**Product: wet bench sharpener for kitchens and home workshops**

**Who and why**
- Home cooks, caterers and hobby woodworkers sharpen knives, scissors and chisels on dry grinders that burn the edge. They want a slow, water-cooled electric stone that needs little skill.

**What it must do**
- Turn a stock 120-grit wet stone, 114.3 mm across, 38.1 mm wide, 16 mm bore.
- Rim speed 0.8 to 1.2 m/s, towards or away from the user.
- Keep turning with a blade pressed on at 50 N.
- Support tools in front of and behind the stone, at bevels of 15 to 40 degrees, no more than 3.2 mm from the stone (the usual grinder rule).
- Supports set without tools; once locked, they hold 50 N anywhere on them.

**Water**
- Takes a 150 ml fill without running over; at the highest water level, the stone dips at least 10 mm.
- Emptied without tools or opening the machine; at most 5 ml stays behind.
- Spray, spills and emptying must not wet mains parts.

**Duty and safety**
- 120 V, 60 Hz, earthed 5-15 outlet; must pass earth, insulation and leakage tests.
- 20 minutes' running from cold in a 25 °C room.
- After an overheating stop it must not restart by itself.

**Size and mass**
- Body, without tool supports, within 330 × 200 mm on the counter.
- At most 4.5 kg, since it is carried to the sink.

**Business**
- 20,000 a year.
- Factory cost at most 45 US dollars, stone and cord included.

**Maker**
- A small-appliance firm with moulding, assembly and electrical test. Regional suppliers offer casting, sheet metal, machining, grinding, extrusion, rubber, welding, wire forming, plating, painting and catalogue parts.

**Design reasoning**

**What the brief comes down to**

- Speed: 1.0 m/s on a 114.3 mm stone is 60 × 1.0 / (π × 0.1143) = 167 rpm.
- Torque: 50 N at an assumed friction of 0.5 drags with 25 N. At 57 mm radius that is 1.43 Nm, or 25 W. Two drive stages at 95% each raise it to 28 W, so I choose a 30 W motor.
- The hard part is a wet stone and a mains motor in one small body.

**Getting from mains to 170 rpm**

1. **A reversible capacitor motor, 1,720 rpm.** Two equal windings and an 8 µF capacitor let one on-off-on rocker choose the direction. A brush motor at 12,000 rpm would need about 71:1, four belt stages instead of two.
2. **Two equal belt stages, 11 to 35 teeth.** (35/11)² = 10.12, which gives 170 rpm and 1.0 m/s. One stage from the same 11-tooth pulley needs 111 teeth, 177 mm across; its 88 mm radius would reach below the bench from a shaft 81 mm up. Both stages use the same 245 mm T5 belt, which serves the cost aim.
3. **An adjustable idler.** Its axle sits in two forks slotted from the top, with 2 mm of travel down to tension the second belt. Slots under the motor then tension the first. A disc spring presses on the forks with about 660 N and keeps most of it as the plastic creeps. At a friction of 0.2 the two inner washers hold 2 × 0.2 × 660 = 264 N, against belt pulls of 61 and 19 N.

**Keeping the motor beside the water, but out of it**

4. **Motor beside the stone, drive between them.** Behind the stone, 114 mm of stone, 70 mm of motor and four 3 mm walls make 196 mm of the 200 allowed, with almost nothing left for clearances. Side by side, the housing is 296 × 176 mm.
5. **A moulded base.** Stone and motor take 2.3 kg. A cast-iron floor and rim of the same 3 mm thickness, about 257 cm³, would add 1.85 kg and leave 0.35 kg for everything else. Flame-retardant ABS does it in one moulding, with trough, bearing towers and motor seats in line.
6. **A built-in trough, emptied by tipping back.** A lift-out tray would have to drop clear of the dipping stone first, and costs another moulding. Two 29 × 6 mm openings in the rear wall set the level at 35.5 mm. The trough's section is about 2,900 mm² over a 72 mm width; less 21 ml for the stone, it holds 188 ml. The stone's lowest point is at 23.9 mm, so it dips 11.6 mm. A 45 degree ramp leads to the openings.
7. **Walls and drips, not shaft seals.** The trough's side walls rise to shaft height, 45 mm above the water, and press into foam under the roof. Curtains from the roof lap 8 mm over them on the wet side. A 28 mm slinger on the shaft sheds water before each bush. A further baffle separates the drive from the mains parts.

**The stone's shaft**

8. **A 10 mm stainless shaft in two sintered bushes.** Sealed ball bearings would cost more; at 170 rpm a bush load near 115 N is only 0.7 MPa on 10 × 16 mm. The second belt pulls 1.7 Nm / 27.9 mm = 61 N, 34 mm outside the near bush's middle, which bends the shaft at about 21 MPa.
9. **Keyed flanges.** Both 40 mm flanges sit on a flat of the shaft, so reversing cannot turn them against the M14 × 1 nut and undo it.

**Heat in a closed box**

10. **A fan on the motor pulley.** About 80 W goes in and 30 W comes out, so 50 W is heat. An estimated 2 l/s carries it off with a rise of about 20 K. Ten straight blades work in either direction of turning.
11. **A self-holding 90 °C protector.** Run without pause, the motor would overheat its ABS seats. The protector is meant to stop it first, and stays open until the rocker is centred. How hot the seats get by then has to be measured and compared with the ABS grade's softening point.

**Tool rests that follow the stone**

12. **Each rest on two swinging links.** The links set the gap, also as the stone wears; tilting the plate sets the bevel. A sliding bracket would need a track that sludge can clog.
13. **Four clamping levers on carriage bolts.** Each square neck sits in a link, so one hand tightens it. All four links are alike.
14. **Two plates.** The front one is 74 × 50 mm, notched 41 mm wide round the stone. Its plate is 4 mm thick, but a step from below thins the notch's edge to 2 mm. At full thickness the lower edge would meet the stone first and keep the upper one 3.3 mm or more away below 30 degrees, where the stone can drag a blade in. The rear one is 36 mm wide, for scissors and small blades.

**How it is made**

- Housings: injection moulded, 3 mm skins, 2.5 degrees of draft on the outer walls, towers cored from below.
- Pulleys: moulded acetal with one flange each, so that the teeth draw; the neighbouring pulley's flange guards the belt's other edge. The wheel pulley is moulded onto a turned steel hub.
- Shaft: turned, flats milled, journals ground.
- Idler sleeve and spacers: turned to length.
- Flanges, links, straps, rear rest: stamped, with holes clear of the bends.
- Front rest: die cast with the step under its notch, then milled and drilled.
- Joint seal and feet: compression moulded. Foam seals and slingers: die-cut from sheet.
- Bought: stone, blotters, motor, belts, bushes, switch, capacitor, cord set and fittings, levers, fasteners.

**How it goes together**

1. Pin the small pulley to the motor; fit the earth ring.
2. Build flanges, blotters, stone, nut, slingers, bushes and pulley onto the shaft.
3. Belt up motor, idler and wheel on the bench, where every pulley end is free, and lower them in as one.
4. Screw down the straps. Tension the second belt at the idler, then the first at the motor.
5. Fit cord, capacitor and clamps; lay the joint seal.
6. Stick the foam seals under the top's roof and lower it over the stone, then wire the switch through its cut-out and snap it in.
7. Drive six screws from below, and press in the feet.
8. Fit links, rests and levers; test earth, insulation, leakage and both directions.

**Check against the brief**

- Stone size: met; the 16 mm bore sits on a 15.9 mm seat, and the 38.1 mm width in a 42.4 mm well.
- Rim speed, both ways: met, 1.0 m/s.
- 50 N press: to be tested; it takes 28 W of the motor's 30 W at the assumed friction.
- Fill and dip: met with a new stone. 188 ml fit below the overflow, and at that level it dips 11.6 mm; after only 150 ml it dips about 8 mm. Once 1.7 mm has worn off the stone's radius, even the full trough gives less than 10 mm. The buyer must say how much wear the limit covers; the overflow's height follows from that.
- Emptying: no tools; an estimated 2 ml stays, to be tested.
- Dry mains parts: to be tested. There is no shaft seal, so a little seepage may reach the drive bay, which has a weep hole.
- Supports on both sides, set without tools: met.
- Gap: met. The rear rest comes within 2.4 mm from 12 to 45 degrees. The front rest is tightest at 15 degrees, where its working face passes 57.15 × cos 15° = 55.2 mm from the shaft's middle. With the upper edge 3.2 mm off the stone, that edge lies √(60.35² − 55.2²) = 24.4 mm along the face. The lower edge, 2 mm further in, is then √(53.2² + 24.4²) = 58.5 mm from the middle, still 1.4 mm clear of the stone.
- Holding 50 N: missed with a light hand on the levers. I estimate 40 N at the front rest's nose, and 50 N only with the levers pulled hard. The rear rest is to be tested. A slipping rest can let the stone drag a blade in, so the 36 mm levers must give way to ones of at least 36 × 60 / 40 = 54 mm before release, a fifth over the need because the 40 N is a guess. Their room beside the housing has to be worked out, and the M5 bolts and ABS lugs checked under the harder clamping.
- 20 minutes: estimated 23 from cold at 25 °C, to be tested. In a 40 °C room expect about 13.
- No self-restart after overheating: met by the protector.
- Supply: met, 120 V, 60 Hz, earthed plug. Electrical tests: to be done.
- Body: met, 296 × 181 mm with the cord bushing.
- Mass: met, about 3.5 kg.
- Cost: not costed, so the 45 dollars are not shown. Pieces, tooling spread over 20,000 a year and assembly have to be priced before release. Plain bushes, equal belts, like links and the one-piece base serve it.
- Still open: changing the stone or a belt means opening the housing. Whether that may be left to a repair shop is a question for the buyer.
- Shock hazard, reduced: a worn stone thus brings its owner to the mains parts. The housing screws therefore have pinned six-lobe heads, which household screwdrivers don't fit, and the manual must leave stone and belt changes to a repair shop, with the plug pulled. Pinned bits are on sale, so a determined owner can still get in. The terminals of motor, capacitor and switch therefore need an inner cover as well.
- Not yet in the model: it still has the 36 mm levers and no inner cover.

design.py (build123d, millimetres) builds the pieces and their assembly, and ends with product, the parts list, where each made piece names the folder of its shop programs. Its other words: bodies: what moves as one, the first standing still; joins: how the copies of a body hold; joints: a tree, each at 0 in the pose drawn; holds_by: the pair that keeps a setting, or hand, or load; couples: gears, screws, belts and cables; cables: drawn only; order: each copy with the way it comes from, and how far; show: about six seconds of the product at work; carries: the load of its use; yearly: how many are made in a year; spec: the ratings, loads, sizes and flows of such a product. Part 1 of 2:

FILE: design.py
"""Wet utility sharpener: a reversible motor turns a stone through a water trough, between two adjustable rests."""
import math
from functools import cache

from build123d import *


# Housing
LENGTH, DEPTH, CORNER = 296, 176, 20
FLOOR, SEAM, SEAL_GAP = 5, 45, 1.5
WALL, TONGUE, SEAL_HIGH = 3, 3, 1.9  # step joint, and its seal before it is squeezed
STEP, RIM, REBATE = SEAM - SEAL_GAP / 2, SEAM + SEAL_GAP / 2, TONGUE - SEAL_GAP + 0.4
TOP_DRAFT, BOTTOM_DRAFT, BOSS_DRAFT, BOTTOM_EDGE = 2.5, 2.5, 0.6, 8
COVER_TOP, COVER_CREASE, COVER_SLOPE, COVER_END = 101, 42, 34, 12
COVER_CROWN, COVER_EDGE, GABLE_EDGE, END_EDGE = 30, 16, 8, 4
HUMP_R, HUMP_SLOPE, HUMP_START = 38, 43, -19
TAIL_R, TAIL_SLOPE = 28, 36
WELL = 42.4, 120  # opening for the stone, at the rim
SHAFT_NOTCH = 21.5  # radius, round the flanges
RECESS, NAME_FIELD, NAME_X = 0.4, (88, 56), -76
SWITCH_FIELD, SWITCH_X, SWITCH_DOWN, FIELD_DOWN = (90, 33), -71, 22, 28  # measured down the slope
SWITCH_RIM, SWITCH_CUT, ROCK = (31, 14), (28, 11), 12  # snap-in rocker switch, 28 x 11 cut-out
FEET = [(x, y) for x in (-131, 131) for y in (-68, 68)]
FOOT_D, FOOT_GRIP = 24, 0.3
SCREWS = FEET + [(28, y) for y in (-68, 68)]
SCREW_WELL, BOSS, PILOT, PILOT_DEEP = 15.6, 8.4, 3.4, 13  # for 4.2 tapping screws
TROUGH_FLOOR, OVERFLOW, RAMP = 17.5, 35.5, 17  # tipped back 45 degrees, the trough empties over its ramp
DRAIN, DRAIN_PITCH = (29, 6), 33  # two openings in the rear wall
GABLES = (-1, HUMP_R, HUMP_SLOPE), (1, TAIL_R, TAIL_SLOPE)  # the roofs left and right of the stone
RIB, FOAM, FOAM_SET = 1.8, (6, 60, 4), 2.7  # free edge of an inner wall; seal of a bulkhead, and its thickness when squeezed
CURTAIN_GAP, CURTAIN_LAP = 0.7, 8  # a curtain hangs from the roof on the wet side of each bulkhead
WEEP, WEEPS = 4, [(x, -45) for x in (32, 128)]  # let out what seeps past a bulkhead
TOWER, TOWER_GAP = (18, 54), 74
BAFFLE_X, EYE = -29.5, 24  # wall between motor bay and drive bay; the fan draws through its eye
INLET, INLET_PITCH, INLETS = (3, 64), 7, (-8, -7, -6, -2, -1, 0, 1, 2)  # floor slots, in pitches from the motor's middle
OUTLET, OUTLET_PITCH, OUTLETS, OUTLET_AT = (3.5, 27), 6.5, 10, (6, 27.5)  # slots in the drive bay's rear wall
CORD_X, CORD_Z, CORD_D = -45, 26, 6.2  # SVT 18/3 cord
CORD_HOLE, CORD_SEAT, CORD_PANEL = (12, 10.8), 17, 2.2  # for a 12 x 10.8 strain relief bushing, panel 2.4 at most
POST_TOP, CLAMPS, CLAMP_REACH, CAPACITOR = 20, [(-70, 69), (-92, 69)], 11, (-84, -45)  # screw bosses

# Stone and shaft
STONE_D, STONE_W, STONE_X, AXIS = 114.3, 38.1, 80, 81
STONE_BORE, BLOTTER_D, BLOTTER_T = 16, 41, 0.5
FLANGE_D, FLANGE_T, DISH_D, DISH = 40, 3, 24, 1
BUSH_BORE, BUSH_D, BUSH_LONG, BUSH_RIM, BUSH_FLANGE = 10, 16, 13, 22, 3  # flanged bush 10 x 16 x 16
SLINGER_D, SLINGER_BORE, SLINGER_T = 28, 9.9, 1.5
JOURNAL, COLLAR, SEAT, THREAD, RELIEF, RELIEF_W = 9.96, 20, 15.9, 14, 12.6, 2  # M14 x 1
SEAT_FLAT, PULLEY_FLAT, FLAT_LONG, SHAFT_CHAMFER, EDGE = 7.1, 4, 10, 0.7, 0.3
STRAP_T, STRAP_W, STRAP_LONG, STRAP_HOLES, STRAP_HOLE, STRAP_ANGLE = 1.5, 12, 48, 35, 4.5, 50
SADDLE = AXIS - 0.4  # top of a tower: the gap under the strap lets its screws pinch the bush
STRAP_KNEE = (BUSH_D + STRAP_T * (1 - math.cos(math.radians(STRAP_ANGLE)))) / 2 / math.sin(math.radians(STRAP_ANGLE))
CHEEK = STONE_W / 2 + BLOTTER_T + FLANGE_T + DISH  # from the stone's middle to a flange's back
BUSH_SEAT = TOWER_GAP / 2 - 0.2
SHOULDER, SEAT_END = BUSH_SEAT - BUSH_FLANGE - SLINGER_T - 0.3, CHEEK - 1.3
TOWER_X = [STONE_X + side * (TOWER_GAP + TOWER[0]) / 2 for side in (-1, 1)]
STRAP_SCREWS = [(x, side * STRAP_HOLES / 2) for x in TOWER_X for side in (-1, 1)]

# Drive: two T5 belts, 10 x 245
PITCH, SMALL, LARGE, BELT_TEETH, BELT_W, CENTRES = 5, 11, 35, 49, 10, 62.15  # the centres of a taut belt, with the bearings' play
LAND, FACE, WEB, FLANGE_OVER, RIBS = 0.42, 12, 2, 2, 5
IDLER_X, IDLER_Z, MOTOR_X, MOTOR_Z = -4, 43, -75, 52
PULLEY_BORE, SLEEVE_D, SLEEVE_BORE = 8, 7.9, 6.2
HUB_D, HUB_LONG, HUB_SCREW, SET_SCREW = 20, 25, 19.5, 6
MOTOR_SHAFT, PIN_D, PIN_GRIP, PIN_BACK, PINION_HUB = 7.98, 3, 0.02, 6, 10
MOTOR_PAD, MOTOR_FEET, MOTOR_FRAME = 14, (58, 44), 70
MOTOR_SLOT, TAKE_UP = 4.5, 1  # the bolts' slots let the first belt be tightened wherever the idler is set
FAN_R, BELT_FLANGE, BLADES, BLADE = 38, 12, 10, (14, 1.4)  # straight blades blow either way round
IDLER_POSTS, IDLER_POST, POST_REACH = (-19, 15), 2.8, 13
FORK_T, FORK_TOP = 3.2, 54  # each post ends in a fork with parallel faces, which the idler's screw clamps between two washers
IDLER_SLOT, IDLER_TAKE_UP = 6.2, 2  # the idler is pressed down its slots to tighten the second belt
IDLER_FLOAT, M6_WASHER, M6_WASHER_D = 0.35, 1.6, 18  # ISO 7093 washers
DISC_D, DISC_BORE, DISC_T, DISC_FREE, DISC_SET = 12.5, 6.2, 0.7, 1, 0.78  # DIN 2093 A spring, free and fitted: it keeps the clamp as the forks creep
IDLER_Y = -math.sqrt(CENTRES**2 - (AXIS - IDLER_Z) ** 2)
MOTOR_Y = IDLER_Y + math.sqrt(CENTRES**2 - (MOTOR_Z - IDLER_Z) ** 2)
MOTOR_BOLTS = [(MOTOR_X + i * MOTOR_FEET[0] / 2, MOTOR_Y + k * MOTOR_FEET[1] / 2) for i in (-1, 1) for k in (-1, 1)]
CLAMP_HALF = FORK_T / 2 + M6_WASHER  # from a fork's middle to the back of its washer
SLEEVE_LONG = IDLER_POSTS[1] - IDLER_POSTS[0] - 2 * CLAMP_HALF
SLEEVE_X, PINION_X, PULLEY_X = IDLER_POSTS[0] + CLAMP_HALF, IDLER_X - FACE, IDLER_X + WEB + FACE + 0.5
IDLER_ENDS = [x - IDLER_X + side * (CLAMP_HALF + IDLER_FLOAT) for x, side in zip(IDLER_POSTS, (1, -1))]
SHAFT_START, SHAFT_END = PULLEY_X - FACE - STONE_X, BUSH_SEAT + BUSH_LONG + 2
LEAN = math.asin((LARGE - SMALL) * PITCH / (2 * math.pi * CENTRES))  # of a belt's straight runs
RUN = CENTRES * math.cos(LEAN)
BELT_WAYS = math.degrees(math.atan2(MOTOR_Z - IDLER_Z, MOTOR_Y - IDLER_Y)), math.degrees(math.atan2(IDLER_Z - AXIS, IDLER_Y))
LARGE_TURN, SMALL_TURN = [90 - math.degrees(LEAN) - 360 / n * (0.5 - s / PITCH) for n, s in ((LARGE, 0), (SMALL, RUN))]

# Rests
PIVOT_Y, PIVOT_Z, LUG_R, BOLT_HOLE = 80, 70, 7, 5.3
LUG_CORE = 4.8  # from the bolt to the hollow of its lug
BOLT_ENTRY = 12  # notch in a lug's left end, where the bolt is laid in beside the motor cover
FRONT_LUG, REAR_LUG, LUG_DRAFT, LUG_FULL = 40, 36, 0.5, 57  # a lug has its full width at this height, where a lowered link passes
LUGS = (-1, FRONT_LUG), (1, REAR_LUG)
LINK_LONG, LINK_W, LINK_T = 34, 16, 2.5
LINK_HOLE, M8_WASHER = 5.5, 1.6  # a link and the washer on it take a DIN 603 M5 square neck, 4.1 long at most
EAR_GAP, SPACER_D, SPACER_BORE = 32, 14, 6
SPACER_LONG = EAR_GAP - 0.1
FRONT_SWING, FRONT_TILT, REAR_SWING, REAR_TILT = 55, 30, -6, 125  # links outward from upright; plates rising to the stone, the rear one flipped back
REST_RISE, REAR_RISE = 13, 11  # from the upper bolt to the working face
FRONT_W, FRONT_LONG, FRONT_T, FRONT_TAIL, NOTCH = 74, 50, 4, 8, (41, 10)
NOTCH_T, NOTCH_STEP = 2, 6  # the notch's edge is thinned from below, so that its upper edge gets close to the stone
REAR_T, REAR_NOSE, REAR_CORNER = 2, 30, 2.5
REAR_TAIL, REAR_EAR, REAR_DROP, BEND_RELIEF = 8, 6.5, 7.5, 2.5  # the ears stay back, so that the nose reaches the stone first
FRONT_EAR, EAR_R = [(-7.5, REST_RISE - FRONT_T), (-6.5, -7), (5, -7), (16, REST_RISE - FRONT_T)], 6
LEVER_LONG, SLACK, FRONT_BOLT, REAR_BOLT, BOLT_THREAD = 36, 45, 55, 50, 16

UP, DOWN = (Align.CENTER, Align.CENTER, Align.MIN), (Align.CENTER, Align.CENTER, Align.MAX)
FLIP = Rot(180, 0, 0)
SLOPE = Pos(SWITCH_X, -COVER_CREASE, COVER_TOP) * Rot(COVER_SLOPE, 0, 0) * Pos(0, 0, -RECESS)  # floor of the switch field
SWITCH = SLOPE * Pos(0, -SWITCH_DOWN)


def tan(degrees):
    return math.tan(math.radians(degrees))


def along_x(x, y, z, turn=0):
    """A place whose own z runs along the shafts."""
    return Pos(x, y, z) * Plane.YZ.location * Rot(0, 0, turn)


def drafted(at, length, width, radius, end, root, draft):
    """An upright block, or with no radius a round post, sized at its end; it grows by the draft toward its root."""
    grow = abs(end - root) * tan(draft)
    with BuildPart() as block:
        with BuildSketch(Plane((*at, root), (1, 0, 0), (0, 0, end - root))):
            RectangleRounded(length + 2 * grow, width + 2 * grow, radius + grow) if radius else Circle(length / 2 + grow)
        extrude(amount=abs(end - root), taper=draft)
    return block.part


def post(at, d, end, root, draft=BOSS_DRAFT):
    return drafted(at, d, d, 0, end, root, draft)


def pilot(at, mouth, end):
    """A tapping screw's hole."""
    return post(at, PILOT - 2 * abs(end - mouth) * tan(BOSS_DRAFT), end, mouth)


def arch(radius, long):
    """A notch along x, round above its axis and open downward."""
    with BuildPart() as notch:
        with BuildSketch(Plane.YZ):
            Circle(radius)
            Trapezoid(2 * (radius + SEAM * tan(1.5)), SEAM, 88.5, align=(Align.CENTER, Align.MAX))
        extrude(amount=long / 2, both=True)
    return notch.part


def baffle(thick, end, root):
    return drafted((BAFFLE_X, 0), thick, 2 * DEPTH, 0.5, end, root, BOSS_DRAFT)


def drive_walls(thick, end, root):
    """The bottom housing's baffle and the idler's two posts."""
    posts = [drafted((x, -DEPTH / 2), thick, DEPTH + 2 * (IDLER_Y + POST_REACH), 0.5, end, root, BOSS_DRAFT) for x in IDLER_POSTS]
    return posts + [baffle(thick, end, root)]


def walls(inset, start, high, draft):
    """The housing's plan, drawn up or down from the joint."""
    with BuildPart() as prism:
        with BuildSketch(Plane((0, 0, start), (1, 0, 0), (0, 0, high))):
            RectangleRounded(LENGTH - 2 * inset, DEPTH - 2 * inset, CORNER - inset)
        extrude(amount=abs(high), taper=draft)
    return prism.part


def roofed(top, crease, slope, crown, edge, ends, inset):
    """A stretch of the top housing under one roof; its ends are (x, outward, draft, edge radius)."""
    run = crease + top / tan(slope)
    with BuildPart() as stretch:
        add(walls(inset, RIM, 100, TOP_DRAFT))
        with BuildSketch(Plane.YZ) as roof:
            Polygon((-run, 0), (run, 0), *([(crease, top), (-crease, top)] if crease else [(0, top)]), align=None)
            fillet(roof.vertices().group_by(Axis.Y)[-1], crown)
            offset(amount=-inset)
        extrude(amount=LENGTH, both=True, mode=Mode.INTERSECT)
        sides = stretch.faces().filter_by(lambda f: 0 < f.normal_at().Z < 0.1).edges()
        fillet([e for e in stretch.faces().filter_by(lambda f: f.normal_at().Z > 0.1).edges() if e in sides], edge - inset)
        for x, out, draft, radius in ends:
            end = Plane((x - out * inset, 0, PIVOT_Z), z_dir=(out, 0, tan(draft)))
            split(bisect_by=end, keep=Keep.BOTTOM)
            if radius:
                fillet(stretch.faces().filter_by(end).edges().filter_by(lambda e: e.center().Z > RIM + 0.1), radius - inset)
    return stretch.part


def gable(radius, slope, ends, inset):
    return roofed(AXIS + radius / math.cos(math.radians(slope)), 0, slope, radius, GABLE_EDGE, ends, inset)


def well(grow):
    return drafted((STONE_X, 0), WELL[0] + 2 * grow, WELL[1] + 2 * grow, 0.5 + grow, RIM, 2 * AXIS, TOP_DRAFT)


@cache
def top_body(inset):
    """The top housing's form, this far under its skin, before the well is cut."""
    with BuildPart() as body:
        add(roofed(COVER_TOP, COVER_CREASE, COVER_SLOPE, COVER_CROWN, COVER_EDGE, [(COVER_END, 1, TOP_DRAFT, END_EDGE)], inset))
        add(gable(HUMP_R, HUMP_SLOPE, [(HUMP_START, -1, 4, END_EDGE), (STONE_X, 1, TOP_DRAFT, 0)], inset))
        add(gable(TAIL_R, TAIL_SLOPE, [(STONE_X, -1, TOP_DRAFT, 0)], inset))
        for side, wide in LUGS:
            half = wide / 2 - (PIVOT_Z - LUG_FULL) * tan(LUG_DRAFT)
            lug = roofed(PIVOT_Z + LUG_R, DEPTH, 45, 20, LUG_R, [(STONE_X + out * half, out, LUG_DRAFT, 0) for out in (-1, 1)], inset)
            add(lug.split(Plane((0, 0, 0), z_dir=(0, side, 0))))
    return body.part


def bolt_entries():
    with BuildPart() as entries:
        for side, wide in LUGS:
            with BuildSketch(Plane((STONE_X - wide / 2 + BOLT_ENTRY, side * PIVOT_Y, PIVOT_Z), (0, 1, 0), (1, 0, -tan(5)))) as notch:
                with Locations((0, -BOLT_HOLE / 2)):
                    Trapezoid(BOLT_HOLE + 1, 12, 87, rotation=180, align=(Align.CENTER, Align.MAX))
                fillet(notch.vertices().group_by(Axis.Y)[0], BOLT_HOLE / 2 - 0.1)
            extrude(amount=BOLT_ENTRY + 2, dir=(-1, 0, 0))
    return entries.part


def bolt_holes(long):
    return [along_x(STONE_X - wide / 2 + BOLT_ENTRY - 1, side * PIVOT_Y, PIVOT_Z) * Solid.make_cylinder(BOLT_HOLE / 2, long) for side, wide in LUGS]


def make_top_housing():
    with BuildPart() as top:
        add(top_body(0) - well(0))
        add(top_body(WALL) - well(WALL), mode=Mode.SUBTRACT)
        add(Pos(STONE_X, 0, AXIS) * arch(SHAFT_NOTCH, WELL[0] + 6 * WALL), mode=Mode.SUBTRACT)  # shaft and flanges pass through the well's walls
        for side in (-1, 1):
            x = STONE_X + side * ((TOWER_GAP - RIB) / 2 - CURTAIN_GAP)
            curtain = drafted((x, 0), RIB, DEPTH, 0.5, SADDLE - CURTAIN_LAP, 2 * AXIS, BOSS_DRAFT) & top_body(WALL / 2)
            add(curtain - Pos(x, 0, AXIS) * arch(BUSH_RIM / 2 + CURTAIN_GAP, 2 * WALL))
        add(baffle(RIB, RIM, 2 * AXIS) & top_body(WALL / 2))
        add(Pos(BAFFLE_X, MOTOR_Y, MOTOR_Z) * arch(EYE, 2 * WALL), mode=Mode.SUBTRACT)
        add(walls(WALL / 2, RIM, REBATE, TOP_DRAFT) - walls(WALL + 0.4, RIM, REBATE, -TOP_DRAFT), mode=Mode.SUBTRACT)  # room for the tongue
        add([post(at, BOSS, RIM, COVER_TOP) & top_body(WALL / 2) for at in SCREWS])
        add([pilot(at, RIM, COVER_TOP) & top_body(WALL) for at in SCREWS], mode=Mode.SUBTRACT)
        for side, wide in LUGS:  # solid round the bolt, to bear the clamp
            add(drafted((STONE_X, side * (PIVOT_Y + LUG_CORE)), wide - 4, 4 * LUG_CORE, 1, PIVOT_Z - LUG_CORE, PIVOT_Z + LUG_R, 1) & top_body(WALL / 2))
        add(bolt_entries(), mode=Mode.SUBTRACT)
        add(bolt_holes(FRONT_LUG), mode=Mode.SUBTRACT)
        add(drafted((NAME_X, 0), *NAME_FIELD, 1, COVER_TOP - RECESS, COVER_TOP + 1, 40), mode=Mode.SUBTRACT)
        add(SLOPE * drafted((0, -FIELD_DOWN), *SWITCH_FIELD, 1, 0, 1, 40), mode=Mode.SUBTRACT)
        with Locations(SWITCH):
            Box(*SWITCH_CUT, 4 * WALL, mode=Mode.SUBTRACT)
    return top.part


@cache
def tub(inset):
    with BuildPart() as body:
        add(walls(inset, STEP, FLOOR + inset - STEP, BOTTOM_DRAFT))
        fillet(body.edges().group_by(Axis.Z)[0], BOTTOM_EDGE - inset)
    return body.part


@cache
def hollow_posts(inset):
    """Bearing towers, screw wells and motor pads, this far under their skin; they are cored from below."""
    root = FLOOR + 1 - 2 * bool(inset)
    with BuildPart() as posts:
        for x in TOWER_X:
            add(drafted((x, 0), TOWER[0] - 2 * inset, TOWER[1] - 2 * inset, 4 - inset, SADDLE - inset, root, 1))
        with Locations(along_x(STONE_X, 0, AXIS)):
            Cylinder(BUSH_D / 2 + inset, 2 * TOWER_GAP, mode=Mode.SUBTRACT)
        for at in STRAP_SCREWS if inset else ():
            add(post(at, PILOT + (BOSS - PILOT) * inset / WALL, SADDLE - PILOT_DEEP - inset, SADDLE), mode=Mode.SUBTRACT)
        add([post(at, SCREW_WELL - 2 * inset, RIM - inset, root) for at in SCREWS])
        add([post(at, 19 - 2 * inset, MOTOR_PAD - inset, root, 2) for at in MOTOR_BOLTS])
    return posts.part


def trough_bed(inset):
    """What lies this far under the trough's floor and its ramp."""
    foot = DEPTH / 2 - WALL - RAMP
    with BuildPart() as bed:
        with BuildSketch(Plane.YZ.offset(STONE_X)):
            Polygon((-DEPTH, -FLOOR), (foot + SEAM, -FLOOR), (foot + SEAM, TROUGH_FLOOR + SEAM), (foot, TROUGH_FLOOR), (-DEPTH, TROUGH_FLOOR), align=None)
            offset(amount=-inset)
        extrude(amount=TOWER_GAP, both=True)
    return bed.part


def under_trough():
    return drafted((STONE_X, 0), TOWER_GAP - 2.6, DEPTH - 10, 2, OVERFLOW, FLOOR - 1, 1) & trough_bed(WALL)


def trough():
    """Its side walls are the bulkheads: they rise to the shaft, and their sloping ends press into seals under the roof."""
    with BuildPart() as tray:
        for side, radius, slope in GABLES:
            apex, low = AXIS + (radius - WALL - FOAM_SET) / math.cos(math.radians(slope)), RIM + REBATE - 0.05  # its ends fill the rebate
            with BuildSketch(Plane.YZ.offset(STONE_X)):
                Polygon((0, 0), (DEPTH, 0), (DEPTH, low), ((apex - low) / tan(slope), low), (0, apex), align=None)
                mirror(about=Plane.YZ)
            extrude(amount=side * TOWER_GAP)
        add(drafted((STONE_X, 0), TOWER_GAP + 2 * RIB, 2 * DEPTH, 1, SADDLE, FLOOR, BOSS_DRAFT), mode=Mode.INTERSECT)
        add(drafted((STONE_X, 0), TOWER_GAP - 2 * SADDLE * tan(1), 2 * DEPTH, 1, 0, AXIS, 1) - trough_bed(0), mode=Mode.SUBTRACT)
        with Locations(along_x(STONE_X, 0, AXIS)):
            Cylinder(BUSH_D / 2, 2 * TOWER_GAP, mode=Mode.SUBTRACT)
    return tray.part


CORD_PORT = Pos(CORD_X, DEPTH / 2 - (STEP - CORD_Z) * tan(BOTTOM_DRAFT), CORD_Z) * Rot(-90 - BOTTOM_DRAFT, 0, 0) * Pos(0, 0, CORD_PANEL - WALL)


def rear_ports(long):
    """Cord hole with its sunk seat, drain and air outlet, from inside the rear wall outward."""
    with BuildPart() as ports:
        inside = Plane.XZ.offset(2.5 * WALL - DEPTH / 2)
        with BuildSketch(inside), Locations((CORD_X, CORD_Z)):
            Circle(CORD_SEAT / 2)
        extrude(amount=-long)
        split(bisect_by=Plane(CORD_PORT))
        with BuildSketch(inside):
            with Locations((CORD_X, CORD_Z)):
                Circle(CORD_HOLE[0] / 2)
                Rectangle(*CORD_HOLE, mode=Mode.INTERSECT)
            with Locations((STONE_X, OVERFLOW + DRAIN[1] / 2)), GridLocations(DRAIN_PITCH, 0, 2, 1):
                RectangleRounded(*DRAIN, 1.5)
            with Locations(OUTLET_AT), GridLocations(OUTLET_PITCH, 0, OUTLETS, 1):
                SlotOverall(OUTLET[1], OUTLET[0], rotation=90)
        extrude(amount=-long)
    return ports.part

def make_bottom_housing():
    with BuildPart() as bottom:
        add([tub(0), walls(WALL / 2 + 0.15, STEP, TONGUE, TOP_DRAFT)])
        add([tub(WALL), walls(WALL, STEP, TONGUE, 0)], mode=Mode.SUBTRACT)
        inside = tub(WALL / 2) + walls(WALL / 2 + 0.15, STEP, SEAM, TOP_DRAFT)
        add([wall & inside for wall in (trough(), *drive_walls(IDLER_POST, RIM - 0.3, FLOOR + 1))])
        add(hollow_posts(0))
        add([hollow_posts(WALL), under_trough()], mode=Mode.SUBTRACT)
        with BuildSketch(*[Plane.YZ.offset(x) for x in IDLER_POSTS]), Locations((IDLER_Y, FLOOR + WALL)):  # forks
            Trapezoid(2 * POST_REACH, FORK_TOP - FLOOR - WALL, 88, align=(Align.CENTER, Align.MIN))
        extrude(amount=FORK_T / 2, both=True)
        add([Pos(x, IDLER_Y, IDLER_Z - IDLER_TAKE_UP) * FLIP * arch(IDLER_SLOT / 2, 2 * WALL) for x in IDLER_POSTS], mode=Mode.SUBTRACT)
        with Locations(along_x(BAFFLE_X, MOTOR_Y, MOTOR_Z)):
            Cylinder(EYE, 2 * WALL, mode=Mode.SUBTRACT)
        add([post(at, BOSS, POST_TOP, FLOOR + 1) for at in CLAMPS + [CAPACITOR]])
        add(drafted((CAPACITOR[0] - 42, CAPACITOR[1]), RIB, 20, 0.5, POST_TOP, FLOOR + 1, BOSS_DRAFT))  # rib under the capacitor
        add([pilot(at, POST_TOP, FLOOR + WALL) for at in CLAMPS + [CAPACITOR]], mode=Mode.SUBTRACT)
        add([pilot(at, SADDLE, SADDLE - PILOT_DEEP) for at in STRAP_SCREWS], mode=Mode.SUBTRACT)
        with Locations(*[(*at, RIM) for at in SCREWS]):
            Hole(4.6 / 2, 2 * WALL)
        with BuildSketch(Plane.XY.offset(MOTOR_PAD)), Locations(*MOTOR_BOLTS):
            SlotCenterToCenter(TAKE_UP, MOTOR_SLOT, rotation=90)
        extrude(amount=-WALL, mode=Mode.SUBTRACT)
        with BuildSketch(Plane.XY.offset(FLOOR)):
            with Locations(*[(MOTOR_X + k * INLET_PITCH, MOTOR_Y) for k in INLETS]):
                SlotOverall(INLET[1], INLET[0], rotation=90)
            with Locations(*WEEPS):
                Circle(WEEP / 2)
        extrude(amount=WALL, mode=Mode.SUBTRACT)
        add(rear_ports(4 * WALL), mode=Mode.SUBTRACT)
    return bottom.part


def make_seal():
    with BuildPart() as seal:
        add(walls(0.1, 0, SEAL_HIGH, 0))
        add(walls(WALL / 2 + 0.1, 0, SEAL_HIGH, 0), mode=Mode.SUBTRACT)
    return seal.part


def make_bulkhead_seal():
    """Closed-cell EPDM foam; its self-adhesive face lies at z = 0."""
    with BuildPart() as seal:
        Box(*FOAM, align=DOWN)
    return seal.part


def under_roof(side, radius, slope, turn):
    """The place of a bulkhead's seal: beside the curtain, with its lower end pushed against the tongue."""
    end = (DEPTH / 2 - WALL) * math.cos(math.radians(slope)) + (AXIS - STEP - TONGUE) * math.sin(math.radians(slope))
    return Pos(STONE_X + side * (TOWER_GAP + FOAM[0] - CURTAIN_GAP) / 2, 0, AXIS) * Rot(0, 0, turn) * Rot(-slope, 0, 0) * Pos(0, end - FOAM[1] / 2, radius - WALL)


def make_foot():
    """Its hollow stem is pushed into a screw well, where a barb grips."""
    stem = SCREW_WELL / 2 - WALL + (RIM - WALL - FLOOR) * tan(BOSS_DRAFT) + FOOT_GRIP
    with BuildPart() as foot:
        with BuildSketch(Plane.XZ):
            Polygon((0, 0), (FOOT_D / 2 - 0.3, 0), (FOOT_D / 2, FLOOR), (stem, FLOOR), (stem - 0.15, 16), (stem + 0.1, 16.4), (stem - 1, 19), (2.9, 19), (2.6, 3.5), (0, 3.5), align=None)
        revolve(axis=Axis.Z)
        fillet(foot.edges().group_by(Axis.Z)[0], 1)
    return foot.part


def pitch_radius(teeth):
    return teeth * PITCH / (2 * math.pi)


def toothed(teeth, high, turn=0):
    """A T5 pulley's teeth, drafted away from z = 0 and true to size under the belt's middle; a groove lies on +x."""
    with BuildPart() as ring:
        with BuildSketch(Plane((0, 0, 0), (1, 0, 0), (0, 0, high))):
            Circle(pitch_radius(teeth) - LAND + abs(high) / 2 * tan(BOSS_DRAFT))
            with PolarLocations(pitch_radius(teeth) - LAND, teeth, start_angle=turn):
                Polygon((0.3, 1.6), (-1.95, 0.85), (-1.95, -0.85), (0.3, -1.6), align=None, mode=Mode.SUBTRACT)
        extrude(amount=abs(high), taper=BOSS_DRAFT)
    return ring.part


def large_pulley(hub, long):
    """Toothed rim, hub and ribs below z = 0, on a web that is also the flange."""
    room = 2 * pitch_radius(LARGE) - 9
    with BuildPart() as pulley:
        add(toothed(LARGE, -FACE))
        add(post((0, 0), room, 0, -FACE, 1), mode=Mode.SUBTRACT)
        add(post((0, 0), hub, -long, 0, 1))
        with PolarLocations((room + hub) / 4, RIBS):
            add(drafted((0, 0), (room - hub) / 2 + 2, 1.3, 0.2, -8, 0, BOSS_DRAFT))
        Cylinder(pitch_radius(LARGE) + FLANGE_OVER, WEB, align=UP)
    return pulley.part


def make_idler_pulley():
    with BuildPart() as idler:
        add(large_pulley(13, -IDLER_ENDS[0]))
        add(post((0, 0), 12, IDLER_ENDS[1], FACE, 1))  # thrust face
        with Locations((0, 0, WEB)):
            add(toothed(SMALL, FACE + 1, BELT_WAYS[1] + SMALL_TURN - BELT_WAYS[0] - LARGE_TURN))
        Cylinder(PULLEY_BORE / 2, 4 * FACE, mode=Mode.SUBTRACT)
    return idler.part


def make_wheel_pulley():
    with BuildPart() as pulley:
        add(Rot(0, 0, BELT_WAYS[1] + LARGE_TURN) * large_pulley(HUB_D + 5, FACE - 1))
        Cylinder(HUB_D / 2, 4 * FACE, mode=Mode.SUBTRACT)
    return pulley.part


def make_motor_pulley():
    """Its flange is also the motor's fan, dished to clear the idler."""
    with BuildPart() as pulley:
        add(toothed(SMALL, FACE, BELT_WAYS[0] + SMALL_TURN))
        dish = [(0, 0), (BELT_FLANGE, 0), (FAN_R, -WEB)]
        with BuildSketch(Plane.XZ):
            Polygon(*[(r, z - WEB) for r, z in dish], *dish[::-1], align=None)
        revolve(axis=Axis.Z)
        with PolarLocations(FAN_R - 1 - BLADE[0] / 2, BLADES):
            add(drafted((0, 0), *BLADE, 0.3, -PINION_HUB, -WEB, 1))
        add(post((0, 0), 15, -PINION_HUB, 0, 1))
        Cylinder(PULLEY_BORE / 2, 4 * FACE, mode=Mode.SUBTRACT)
        with Locations((0, 0, -PIN_BACK)):
            Cylinder(PIN_D / 2, 30, rotation=(90, 0, 0), mode=Mode.SUBTRACT)
    return pulley.part


def make_tube(outer, bore, long, edge=0):
    with BuildPart() as tube:
        Cylinder(outer / 2, long, align=UP)
        if edge:
            chamfer(tube.edges().filter_by(GeomType.CIRCLE), edge)
        Cylinder(bore / 2, long, align=UP, mode=Mode.SUBTRACT)
    return tube.part


def make_pulley_hub():
    """Knurled where the pulley is moulded on."""
    with BuildPart() as hub:
        add(make_tube(HUB_D, BUSH_BORE, HUB_LONG, EDGE))
        with Locations((0, 0, HUB_SCREW)):
            Cylinder(4 / 2, HUB_D, rotation=(-90, 0, 0), align=UP, mode=Mode.SUBTRACT)
    return hub.part


def make_idler_sleeve():
    """Greased; the idler runs on it."""
    return make_tube(SLEEVE_D, SLEEVE_BORE, SLEEVE_LONG, EDGE)


def make_slinger():
    """Thrust washer, tight on its journal: water that runs along the shaft drips off its rim before the bush."""
    return make_tube(SLINGER_D, SLINGER_BORE, SLINGER_T)


def make_spacer():
    return make_tube(SPACER_D, SPACER_BORE, SPACER_LONG, EDGE)


def make_wheel_shaft():
    """Along z, with the stone's middle at the origin and both flats facing +y."""
    with BuildPart() as shaft:
        for d, start, end in ((JOURNAL, SHAFT_START, SHAFT_END), (COLLAR, -SHOULDER, -CHEEK), (SEAT, -CHEEK, SEAT_END),
                              (RELIEF, SEAT_END, SEAT_END + RELIEF_W), (THREAD, SEAT_END + RELIEF_W, SHOULDER)):
            with Locations((0, 0, start)):
                Cylinder(d / 2, end - start, align=UP)
        rims = shaft.edges().filter_by(GeomType.CIRCLE).group_by(Axis.Z)
        chamfer(rims[0] + rims[-1] + rims[-2].sort_by(SortBy.RADIUS)[-1:], SHAFT_CHAMFER)
        for high, middle, long in ((SEAT_FLAT, 0, 2 * CHEEK), (PULLEY_FLAT, SHAFT_START + HUB_SCREW, FLAT_LONG)):
            with Locations((0, high + COLLAR / 2, middle)):
                Box(COLLAR, COLLAR, long, mode=Mode.SUBTRACT)
    return shaft.part


def flange_hole():
    with BuildSketch() as hole:
        Circle(STONE_BORE / 2 + 0.05)
        split(bisect_by=Plane.XZ.offset(-SEAT_FLAT - 0.1))
    return hole.sketch


def make_flange():
    dish = [(FLANGE_D / 2, 0), (DISH_D / 2 + DISH, 0), (DISH_D / 2, DISH), (0, DISH)]
    with BuildPart() as flange:
        with BuildSketch(Plane.XZ):
            Polygon(*dish[::-1], *[(r, z + FLANGE_T) for r, z in dish], align=None)
        revolve(axis=Axis.Z)
        extrude(flange_hole(), amount=DISH + FLANGE_T, mode=Mode.SUBTRACT)
    return flange.part


def make_strap():
    """Arches over a bush whose axis is the y axis."""
    with BuildPart() as strap:
        with BuildSketch(Plane.XZ):
            with BuildLine():
                half = [(STRAP_LONG / 2, STRAP_T / 2), (STRAP_KNEE, STRAP_T / 2)]
                peak = 0, STRAP_T / 2 + STRAP_KNEE * tan(STRAP_ANGLE)
                FilletPolyline(*half, peak, *[(-x, z) for x, z in half[::-1]], radius=[1.5 * STRAP_T, (BUSH_D + STRAP_T) / 2, 1.5 * STRAP_T])
            trace(line_width=STRAP_T)
        extrude(amount=STRAP_W / 2, both=True)
        with GridLocations(STRAP_HOLES, 0, 2, 1):
            Hole(STRAP_HOLE / 2)
    return strap.part


def make_link():
    with BuildPart() as link:
        with BuildSketch():
            SlotCenterToCenter(LINK_LONG, LINK_W)
            with GridLocations(LINK_LONG, 0, 2, 1):  # for the square neck of an M5 carriage bolt
                RectangleRounded(LINK_HOLE, LINK_HOLE, 0.4, mode=Mode.SUBTRACT)
        extrude(amount=LINK_T / 2, both=True)
    return link.part


def ear(corners):
    """A rest's side, in the plane across its bolt."""
    with BuildSketch() as side:
        Polygon(*corners, align=None)
        fillet(side.vertices().group_by(Axis.Y)[0], EAR_R)
    return side.sketch


def front_plate():
    with BuildPart() as plate:
        with BuildSketch(Plane.XY.offset(REST_RISE)):
            with Locations((0, FRONT_LONG / 2 - FRONT_TAIL)):
                RectangleRounded(FRONT_W, FRONT_LONG, 0.8)
            with Locations((0, FRONT_LONG - FRONT_TAIL)):
                RectangleRounded(NOTCH[0], 2 * NOTCH[1], 0.8, mode=Mode.SUBTRACT)
        extrude(amount=-FRONT_T, taper=2)
        add(drafted((0, FRONT_LONG - FRONT_TAIL), NOTCH[0] + 2, 2 * (NOTCH[1] + NOTCH_STEP), 0.8, REST_RISE - NOTCH_T, REST_RISE - FRONT_T, 2), mode=Mode.SUBTRACT)
    return plate.part


def make_front_rest():
    """Its bolt lies along x, and the stone toward +y."""
    with BuildPart() as rest:
        add(front_plate())
        with BuildSketch(Plane.YZ.offset(EAR_GAP / 2), Plane.YZ.offset(-FRONT_LUG / 2)):
            add(ear(FRONT_EAR))
            Circle(BOLT_HOLE / 2, mode=Mode.SUBTRACT)
        extrude(amount=(FRONT_LUG - EAR_GAP) / 2)
    return rest.part


def make_rear_rest():
    """A flat plate with two ears bent down to the bolt, which lies along x; the stone is toward +y."""
    with BuildPart() as rest:
        with BuildSketch(Plane.XZ), Locations((0, -REAR_RISE)):
            for inset, mode in ((0, Mode.ADD), (REAR_T, Mode.SUBTRACT)):
                RectangleRounded(REAR_LUG - 2 * inset, 2 * (2 * REAR_RISE - inset), 2 * REAR_T - inset, mode=mode)
        extrude(amount=REAR_TAIL, both=True)
        with BuildSketch(Plane.YZ):
            add(ear([(-REAR_TAIL, -REAR_DROP), (REAR_EAR, -REAR_DROP), (REAR_EAR, 2 * REAR_RISE), (-REAR_TAIL, 2 * REAR_RISE)]))
            Circle(BOLT_HOLE / 2, mode=Mode.SUBTRACT)
        extrude(amount=REAR_LUG, both=True, mode=Mode.INTERSECT)
        with BuildSketch(Plane.XY.offset(REAR_RISE)) as plate:
            with Locations((0, REAR_EAR + BEND_RELIEF)):
                Rectangle(REAR_LUG, REAR_NOSE - REAR_EAR - BEND_RELIEF, align=(Align.CENTER, Align.MIN))
            fillet(plate.vertices().group_by(Axis.Y)[-1], REAR_CORNER)
            Rectangle(REAR_LUG - 4 * REAR_T, REAR_NOSE, align=(Align.CENTER, Align.MIN))
        extrude(amount=-REAR_T)
    return rest.part


# Bought parts: outer shapes, without the teeth, splits and springs of washers, terminals and handles
def make_screw(d, long, head, high, point, pinned=False):
    """Pan head with a cross recess, or with a six-lobe one round a pin, which household screwdrivers don't fit."""
    with BuildPart() as screw:
        Cylinder(head / 2, high, align=UP)
        fillet(screw.edges().sort_by(Axis.Z)[-1], 0.45 * high)
        Cylinder(d / 2, long, align=DOWN)
        chamfer(screw.edges().sort_by(Axis.Z)[0], point)
        if pinned:
            with BuildSketch(Plane.XY.offset(high)):
                Circle(1.45)
                with PolarLocations(1.5, 6):
                    Circle(0.47)
                Circle(0.6, mode=Mode.SUBTRACT)
            extrude(amount=-high / 2, mode=Mode.SUBTRACT)
        else:
            with Locations((0, 0, high)), PolarLocations(0, 2, angular_range=180):
                Box(head / 2, 0.9, high, mode=Mode.SUBTRACT)
    return screw.part


def make_hexagon(flats, high, bore=0, d=0, long=0):
    """A nut, or a bolt."""
    with BuildPart() as hexagon:
        with BuildSketch():
            RegularPolygon(flats / 2, 6, major_radius=False)
        extrude(amount=high)
        Hole(bore / 2) if bore else Cylinder(d / 2, long, align=DOWN)
    return hexagon.part


def make_disc_spring():
    """As fitted, with its rim on z = 0."""
    with BuildPart() as disc:
        with BuildSketch(Plane.XZ):
            Polygon((DISC_D / 2, 0), (DISC_D / 2, DISC_T), (DISC_BORE / 2, DISC_SET), (DISC_BORE / 2, DISC_SET - DISC_T), align=None)
        revolve(axis=Axis.Z)
    return disc.part


def make_set_screw():
    with BuildPart() as screw:
        Cylinder(4 / 2, SET_SCREW, align=DOWN)
        chamfer(screw.edges().sort_by(Axis.Z)[0], 0.45)
        with BuildSketch():
            RegularPolygon(1, 6, major_radius=False)
        extrude(amount=-3, mode=Mode.SUBTRACT)
    return screw.part


def make_carriage_bolt(long):
    """DIN 603 M5."""
    with BuildPart() as bolt:
        with Locations((0, 0, -5.5)):
            Sphere(8.5)
        split(bisect_by=Plane.XY)
        Box(5, 5, 3.5, align=DOWN)
        Cylinder(4.5 / 2, long, align=DOWN)
        with Locations((0, 0, -long)):
            Cylinder(5 / 2, BOLT_THREAD, align=UP)
    return bolt.part


def make_handle_insert():
    """Tapped collar, toothed end, and the screw that holds the lever and its spring."""
    with BuildPart() as insert:
        with BuildSketch(Plane.XZ):
            Polygon((2.5, 0), (5, 0), (5, 8), (4.3, 8), (4.3, 16), (2, 16), (2, 28.1), (3.6, 28.1), (3.6, 31), (2.4, 32), (0, 32), (0, 12), (2.5, 12), align=None)
        revolve(axis=Axis.Z)
        with Locations((0, 0, 32)):
            Box(8, 1, 3, mode=Mode.SUBTRACT)
    return insert.part


def make_handle_lever():
    with BuildPart() as lever:
        for x, z, wide, high in ((0, 19, 10, 16), (15, 23.5, 8, 10), (LEVER_LONG, 30, 7, 6.5)):
            with BuildSketch(Plane.YZ.offset(x)), Locations((0, z)):
                RectangleRounded(wide, high, 1.8)
        loft()
        with Locations((0, 0, 8)):
            Cone(7.5, 6.3, 20, align=UP)
            Cylinder(4.35, 8.2, align=UP, mode=Mode.SUBTRACT)
        Hole(2.1)
    return lever.part


def make_stone():
    return make_tube(STONE_D, STONE_BORE, STONE_W, 0.8)


def make_bush():
    with BuildPart() as bush:
        Cylinder(BUSH_D / 2, BUSH_LONG, align=DOWN)
        Cylinder(BUSH_RIM / 2, BUSH_FLANGE, align=UP)
        Hole(BUSH_BORE / 2)
        rims = bush.edges().filter_by(GeomType.CIRCLE).group_by(Axis.Z)
        chamfer(rims[0] + rims[-1], 0.4)
    return bush.part


def belt_point(s, h):
    """The point s along the belt, clockwise from the top of the large pulley, and h outside its pitch line."""
    big, small = pitch_radius(LARGE), pitch_radius(SMALL)
    half = RUN + small * (math.pi / 2 - LEAN)
    s, side = (s, 1) if s < half else (2 * half - s, -1)  # the lower run mirrors the upper
    x, radius, past = (0, big, s) if s < 0 else (CENTRES, small, max(s - RUN, 0))
    angle, back = LEAN + past / radius, max(RUN - s, 0) * (s >= 0)
    return x + (radius + h) * math.sin(angle) - back * math.cos(LEAN), side * ((radius + h) * math.cos(angle) + back * math.sin(LEAN))


def make_belt():
    tooth = [(-1.32, -LAND), (-0.89, -LAND - 1.2), (0.89, -LAND - 1.2), (1.32, -LAND)]
    with BuildPart() as belt:
        with BuildSketch():
            for x, teeth in ((0, LARGE), (CENTRES, SMALL)):
                with Locations((x, 0)):
                    Circle(pitch_radius(teeth) + 1 - LAND)
            make_hull()
            Polygon(*[belt_point((k + 0.5) * PITCH + u, h) for k in range(BELT_TEETH) for u, h in tooth][::-1], align=None, mode=Mode.SUBTRACT)
        extrude(amount=BELT_W / 2, both=True)
    return belt.part


MOTOR_TABS, EARTH = [(-43, y, 22) for y in (-12, 0, 12)], (-29, 0, MOTOR_FRAME / 2)


def make_motor():
    """Stator, two end shields on tapped feet, three terminals and an earthing pad; the shaft lies along x."""
    foot = MOTOR_PAD - MOTOR_Z
    with BuildPart() as motor:
        with BuildSketch(Plane.YZ):
            RectangleRounded(MOTOR_FRAME, MOTOR_FRAME, 16)
        extrude(amount=20, both=True)
        for radius, long in ((33, 76), (13, 86)):
            Cylinder(radius, long, rotation=(0, 90, 0))
        with Locations((0, 0, foot)), GridLocations(MOTOR_FEET[0], 0, 2, 1):
            Box(14, MOTOR_FEET[1] + 14, 22, align=UP)
        with Locations(EARTH):
            Cylinder(5, 6, align=DOWN)
            Hole(4 / 2, 9)
        with Locations((0, 0, foot)), GridLocations(*MOTOR_FEET, 2, 2):
            Hole(4 / 2, 11)
        with Locations(*MOTOR_TABS):
            Box(10, 4.8, 0.8)
        with Locations(along_x(-35, 0, 0)):
            Cylinder(MOTOR_SHAFT / 2 + 0.03, 80, align=UP, mode=Mode.SUBTRACT)
    return motor.part


def make_motor_shaft():
    with BuildPart() as shaft:
        with Locations(along_x(-34, 0, 0)):
            Cylinder(MOTOR_SHAFT / 2, 34 + PINION_X + FACE - MOTOR_X, align=UP)
        chamfer(shaft.edges().sort_by(Axis.X)[-1], 0.5)
        with Locations((PINION_X - PIN_BACK - MOTOR_X, 0, 0)):
            Hole((PIN_D - PIN_GRIP) / 2)
    return shaft.part


def make_dowel():
    with BuildPart() as dowel:
        Cylinder(PIN_D / 2, 22, align=UP)
        chamfer(dowel.edges().filter_by(GeomType.CIRCLE), 0.3)
    return dowel.part


SWITCH_TABS = [(x, 0, -22) for x in (-9, 0, 9)]

def make_switch():
    end = SWITCH_CUT[0] / 2 - 0.15
    with BuildPart() as switch:
        with BuildSketch():
            RectangleRounded(*SWITCH_RIM, 1.5)
        extrude(amount=2)
        chamfer(switch.edges().group_by(Axis.Z)[-1], 0.8)
        Box(2 * end, SWITCH_CUT[1] - 0.3, 18, align=DOWN)
        with BuildSketch(Plane.XZ):  # snap wedges
            Polygon((end - 0.1, RECESS - WALL - 0.15), (end + 0.7, RECESS - WALL - 0.15), (end - 0.1, -11), align=None)
            mirror(about=Plane.YZ)
        extrude(amount=2.5, both=True)
        Box(23, 9.4, 14, mode=Mode.SUBTRACT)
        Cylinder(0.8, 10.2, rotation=(90, 0, 0), mode=Mode.SUBTRACT)
        with Locations(*SWITCH_TABS):
            Box(0.8, 4.8, 8)
    return switch.part

def make_rocker():
    with BuildPart() as rocker:
        with BuildSketch(Plane.XZ):
            Circle(11.2)
            with Locations((0, -2.5)):
                Rectangle(23, 10, align=(Align.CENTER, Align.MIN), mode=Mode.INTERSECT)
            with Locations((0, 34.5)):
                Circle(30, mode=Mode.SUBTRACT)
        extrude(amount=4.5, both=True)
        Cylinder(0.75, 10, rotation=(90, 0, 0))
    return rocker.part


CAPACITOR_TABS = [(x, y, 39) for y in (-5, 5) for x in (-18, -41)]  # twin tabs on each pole


def make_capacitor():
    """Its ear's hole is at the origin."""
    with BuildPart() as capacitor:
        with Locations((-29.5, 0)):
            Box(47, 23, 35, align=UP)
        Box(13, 12, 2.5, align=UP)
        Hole(4.3 / 2)
        with Locations(*CAPACITOR_TABS):
            Box(4.8, 0.8, 8)
    return capacitor.part


def make_cord_clamp():
    """A P-clip round a cord along x; its screw is at the origin."""
    with BuildPart() as clamp:
        with BuildSketch(Plane.YZ):
            with Locations((5, 0)):
                Rectangle(5 + CLAMP_REACH, 2.4, align=(Align.MAX, Align.MIN))
            with Locations((-CLAMP_REACH, 4.2)):
                Circle(4.2)
                Circle(3, mode=Mode.SUBTRACT)
        extrude(amount=5, both=True)
        Hole(4.4 / 2)
    return clamp.part


def make_strain_relief():
    neck, catch = CORD_HOLE[0] / 2 - 0.1, -2.5
    with BuildPart() as bushing:
        with BuildSketch(Plane.XZ):
            Polygon((neck - 0.8, -9.6), (neck + 0.6, catch), (neck, catch), (neck, 0), (0, 0), (0, -9.6), align=None)
        revolve(axis=Axis.Z)
        Box(2 * CORD_HOLE[0], CORD_HOLE[1] - 0.2, 30, mode=Mode.INTERSECT)
        Cylinder(7.5, 6.4, align=UP)
        Hole(CORD_D / 2)
    return bushing.part


def make_earth_ring():
    with BuildPart() as ring:
        Cylinder(4, 0.8, align=UP)
        with Locations((-5, 0)):
            Box(6, 3, 0.8, align=UP)
        with Locations(along_x(-14, 0, 1.7)):
            Cylinder(1.7, 7, align=UP)
        Hole(4.3 / 2)
    return ring.part


def make_plug():
    """NEMA 5-15P; the cord leaves along +z."""
    with BuildPart() as plug:
        for z, wide, radius in ((0, 26, 8), (6, 26, 8), (26, 13, 5), (46, 9, 4)):
            with BuildSketch(Plane.XY.offset(z)):
                RectangleRounded(wide, wide, radius)
        loft(ruled=True)
    return plug.part


def make_plug_pins():
    with BuildPart() as pins:
        with Locations((-6.35, 5.2), (6.35, 5.2)):
            Box(1.5, 6.35, 17.5, align=DOWN)
        with Locations((0, -6.7)):
            Cylinder(4.75 / 2, 20.6, align=DOWN)
    return pins.part


def pivots(side, swing):
    """Lower and upper bolt of a rest, each with z along its links; side is -1 in front, 1 behind."""
    lower = Pos(STONE_X, side * PIVOT_Y, PIVOT_Z) * Rot(-side * swing, 0, 0)
    return lower, lower * Pos(0, 0, LINK_LONG)


def beside(pivot, x, turn=0):
    """A place on a rest's bolt that looks outward, with its own x turned from the links' direction."""
    return pivot * Pos(x, 0, 0) * Rot(turn, 0, 0) * Plane((0, 0, 0), (0, 0, 1), (x, 0, 0)).location


def point(place, at=(0, 0, 0)):
    return list((place * Pos(at)).position)


FRONT, REAR = pivots(-1, FRONT_SWING), pivots(1, REAR_SWING)
FRONT_REST, REAR_REST = Pos(FRONT[1].position) * Rot(FRONT_TILT, 0, 0), Pos(REAR[1].position) * Rot(0, 0, 180) * Rot(REAR_TILT, 0, 0)
# Each bolt: its pivot, half the width over its links, the side of its handle, and where the lever is parked
BOLTS = [(pivot, lug / 2 + LINK_T, side, park) for pivots_, lug, parks in ((FRONT, FRONT_LUG, (35, 180)), (REAR, REAR_LUG, (-128, -138)))
         for pivot, side, park in zip(pivots_, (1, -1), parks)]
MOTOR, SHAFT = Pos(MOTOR_X, MOTOR_Y, MOTOR_Z), along_x(STONE_X, 0, AXIS)
CAP, PLUG = Pos(*CAPACITOR, POST_TOP), along_x(-125, 112, 13) * FLIP

if __name__ == "__main__":
    link, spacer, flange, bush, strap, belt, foot = make_link(), make_spacer(), make_flange(), make_bush(), make_strap(), make_belt(), make_foot()
    insert, lever, clamp = make_handle_insert(), make_handle_lever(), make_cord_clamp()
    front_bolt, rear_bolt, motor_bolt = make_carriage_bolt(FRONT_BOLT), make_carriage_bolt(REAR_BOLT), make_hexagon(7, 2.8, d=4, long=12)
    long_screw, short_screw = make_screw(4.2, 16, 8, 3.4, 1.6, pinned=True), make_screw(4.2, 13, 8, 3.4, 1.6)
    washer5, washer6, washer8, lock_washer = make_tube(10, 5.3, 1), make_tube(M6_WASHER_D, 6.4, M6_WASHER), make_tube(16, 8.4, M8_WASHER), make_tube(7.6, 4.1, 0.9)
    foam, slinger, blotter = make_bulkhead_seal(), make_slinger(), make_tube(BLOTTER_D, STONE_BORE, BLOTTER_T)
    assembly = Compound(children=[
        Pos() * make_bottom_housing(),  # Bottom housing
        Pos() * make_top_housing(),  # Top housing
        Pos(0, 0, SEAM - SEAL_HIGH / 2) * make_seal(),  # Joint seal
        *[under_roof(*roof, turn) * foam for roof in GABLES for turn in (0, 180)],  # Bulkhead seal
        *[Pos(*at, RIM - WALL) * FLIP * long_screw for at in SCREWS],  # Housing screw
        *[Pos(at) * foot for at in FEET],  # Foot
        MOTOR * make_motor(),  # Motor
        MOTOR * make_motor_shaft(),  # Motor shaft
        *[Pos(*at, MOTOR_PAD - WALL - 1) * washer5 for at in MOTOR_BOLTS],  # Motor washer
        *[Pos(*at, MOTOR_PAD - WALL - 1.9) * lock_washer for at in MOTOR_BOLTS],  # Motor lock washer
        *[Pos(*at, MOTOR_PAD - WALL - 1.9) * FLIP * motor_bolt for at in MOTOR_BOLTS],  # Motor bolt
        along_x(PINION_X, MOTOR_Y, MOTOR_Z) * make_motor_pulley(),  # Motor pulley
        Pos(PINION_X - PIN_BACK, MOTOR_Y, MOTOR_Z - 11) * make_dowel(),  # Cross pin
        along_x(IDLER_X, IDLER_Y, IDLER_Z, BELT_WAYS[0] + LARGE_TURN) * make_idler_pulley(),  # Idler pulley
        along_x(SLEEVE_X, IDLER_Y, IDLER_Z) * make_idler_sleeve(),  # Idler sleeve
        *[along_x(x + face, IDLER_Y, IDLER_Z) * washer6 for x in IDLER_POSTS for face in (-CLAMP_HALF, FORK_T / 2)],  # Idler washer
        along_x(IDLER_POSTS[0] - CLAMP_HALF, IDLER_Y, IDLER_Z) * FLIP * make_hexagon(10, 4, d=6, long=50),  # Idler screw
        along_x(IDLER_POSTS[1] + CLAMP_HALF, IDLER_Y, IDLER_Z) * make_disc_spring(),  # Idler disc spring
        along_x(IDLER_POSTS[1] + CLAMP_HALF + DISC_SET, IDLER_Y, IDLER_Z) * make_hexagon(10, 7, 6),  # Idler nut
        along_x(IDLER_X - FACE / 2, IDLER_Y, IDLER_Z, BELT_WAYS[0]) * belt,  # Belt-1
        along_x(PULLEY_X - FACE / 2, 0, AXIS, BELT_WAYS[1]) * belt,  # Belt-2
        along_x(PULLEY_X, 0, AXIS) * make_wheel_pulley(),  # Wheel pulley
        SHAFT * Pos(0, 0, SHAFT_START) * make_pulley_hub(),  # Pulley hub
        Pos(STONE_X + SHAFT_START + HUB_SCREW, 0, AXIS + PULLEY_FLAT + SET_SCREW) * make_set_screw(),  # Set screw
        SHAFT * make_wheel_shaft(),  # Wheel shaft
        SHAFT * Pos(0, 0, -STONE_W / 2) * make_stone(),  # Stone
        *[SHAFT * Rot(0, turn, 0) * Pos(0, 0, STONE_W / 2) * blotter for turn in (180, 0)],  # Blotter
        *[SHAFT * Rot(0, turn, 0) * Pos(0, 0, STONE_W / 2 + BLOTTER_T) * flange for turn in (180, 0)],  # Flange
        *[SHAFT * Rot(0, turn, 0) * Pos(0, 0, SHOULDER) * slinger for turn in (180, 0)],  # Slinger
        SHAFT * Pos(0, 0, CHEEK) * make_hexagon(21, 7, THREAD),  # Wheel nut
        *[SHAFT * Rot(0, turn, 0) * Pos(0, 0, -BUSH_SEAT) * bush for turn in (0, 180)],  # Bush
        *[Pos(x, 0, AXIS) * Rot(0, 0, 90) * strap for x in TOWER_X],  # Bearing strap
        *[Pos(*at, AXIS + STRAP_T) * short_screw for at in STRAP_SCREWS],  # Strap screw
        SWITCH * make_switch(),  # Switch
        SWITCH * make_rocker(),  # Rocker
        CAP * make_capacitor(),  # Capacitor
        *[Pos(*at, POST_TOP) * clamp for at in CLAMPS],  # Cord clamp
        *[Pos(*at, POST_TOP + high) * short_screw for at, high in zip(CLAMPS + [CAPACITOR], (2.4, 2.4, 2.5))],  # Fitting screw
        CORD_PORT * make_strain_relief(),  # Strain relief
        MOTOR * Pos(EARTH) * make_earth_ring(),  # Earth ring
        MOTOR * Pos(EARTH) * Pos(0, 0, 0.8) * make_tube(8, 4.3, 0.8),  # Earth lock washer
        MOTOR * Pos(EARTH) * Pos(0, 0, 1.6) * make_screw(4, 8, 8, 3.1, 0.5),  # Earth screw
        PLUG * make_plug(),  # Plug
        PLUG * make_plug_pins(),  # Plug pins
        FRONT_REST * make_front_rest(),  # Front rest
        REAR_REST * make_rear_rest(),  # Rear rest
        *[beside(pivot, -SPACER_LONG / 2) * FLIP * spacer for pivot in (FRONT[1], REAR[1])],  # Spacer
        *[beside(pivot, side * (half - LINK_T / 2)) * Pos(LINK_LONG / 2, 0) * link for pivot, half, _, _ in BOLTS[::2] for side in (-1, 1)],  # Link
        *[beside(pivot, -side * half) * washer8 for pivot, half, side, _ in BOLTS],  # Neck washer
        *[beside(pivot, -side * (half + M8_WASHER)) * front_bolt for pivot, half, side, _ in BOLTS[:2]],  # Front bolt
        *[beside(pivot, -side * (half + M8_WASHER)) * rear_bolt for pivot, half, side, _ in BOLTS[2:]],  # Rear bolt
        *[beside(pivot, side * half) * washer5 for pivot, half, side, _ in BOLTS],  # Handle washer
        *[beside(pivot, side * (half + 1), park) * insert for pivot, half, side, park in BOLTS],  # Handle insert
        *[beside(pivot, side * (half + 1), park) * lever for pivot, half, side, park in BOLTS],  # Handle lever
    ])


def copies(name, *numbers):
    return [f"{name}-{n}" for n in numbers]


def made(name, material, finish, **more):
    return {name: {"folder": name.lower().replace(" ", "_"), "material": material, "finish": finish, **more}}


def bought(name, material, finish, grams, **more):
    return {"bought": name, "material": material, "finish": finish, "grams": grams, **more}


def thread(male, d, pitch, start, end):
    return {"male": male, "d": d, "pitch": pitch, "from": list(start), "to": list(end)}


def hinge(name, on, at, axis=(1, 0, 0), **more):
    return {"name": name, "type": "hinge", "on": on, "moves": name, "at": list(at), "axis": list(axis), **more}


def put(names, way, travel):
    return {"put": names, "from": list(way), "travel": travel}


def wire(d, finish, *points):
    return {"d": d, "finish": finish, "through": [["frame", list(at), list(way)] for at, way in points]}


X, Y, Z, NX, NY, NZ = (1, 0, 0), (0, 1, 0), (0, 0, 1), (-1, 0, 0), (0, -1, 0), (0, 0, -1)
# The protector in the winding keeps the motor's feet cool enough for their ABS seats, and stays open until the rocker is centred
MOTOR_NAME = "reversible capacitor motor 120 V 60 Hz 0.7 A, 30 W, 1720 rpm, with self-holding thermal protector 90 C"
SWITCH_NAME, HANDLE_NAME = "rocker switch on-off-on 31 x 14, cut-out 28 x 11, 125 V 10 A", "tapped clamping lever M5, lever 36 mm, nylon"
PLUG_NAME = "cord set 125 V 10 A, moulded 5-15P plug on 1.8 m of SVT 18/3"
LOCKS = ["front lower lock", "front upper lock", "rear lower lock", "rear upper lock"]
LEVERS = [lock.replace("lock", "lever") for lock in LOCKS]
LEVER_TURNS = [{"range": [-154, 58]}, {}, {"range": [-26, 186]}, {"range": [-231, 54]}]  # until they meet the housing
BOLT_COPIES = copies("Front bolt", 1, 2) + copies("Rear bolt", 1, 2)
SWITCH_OUT = tuple(SWITCH.z_axis.direction)
SWITCH_IN = tuple(-v for v in SWITCH_OUT)
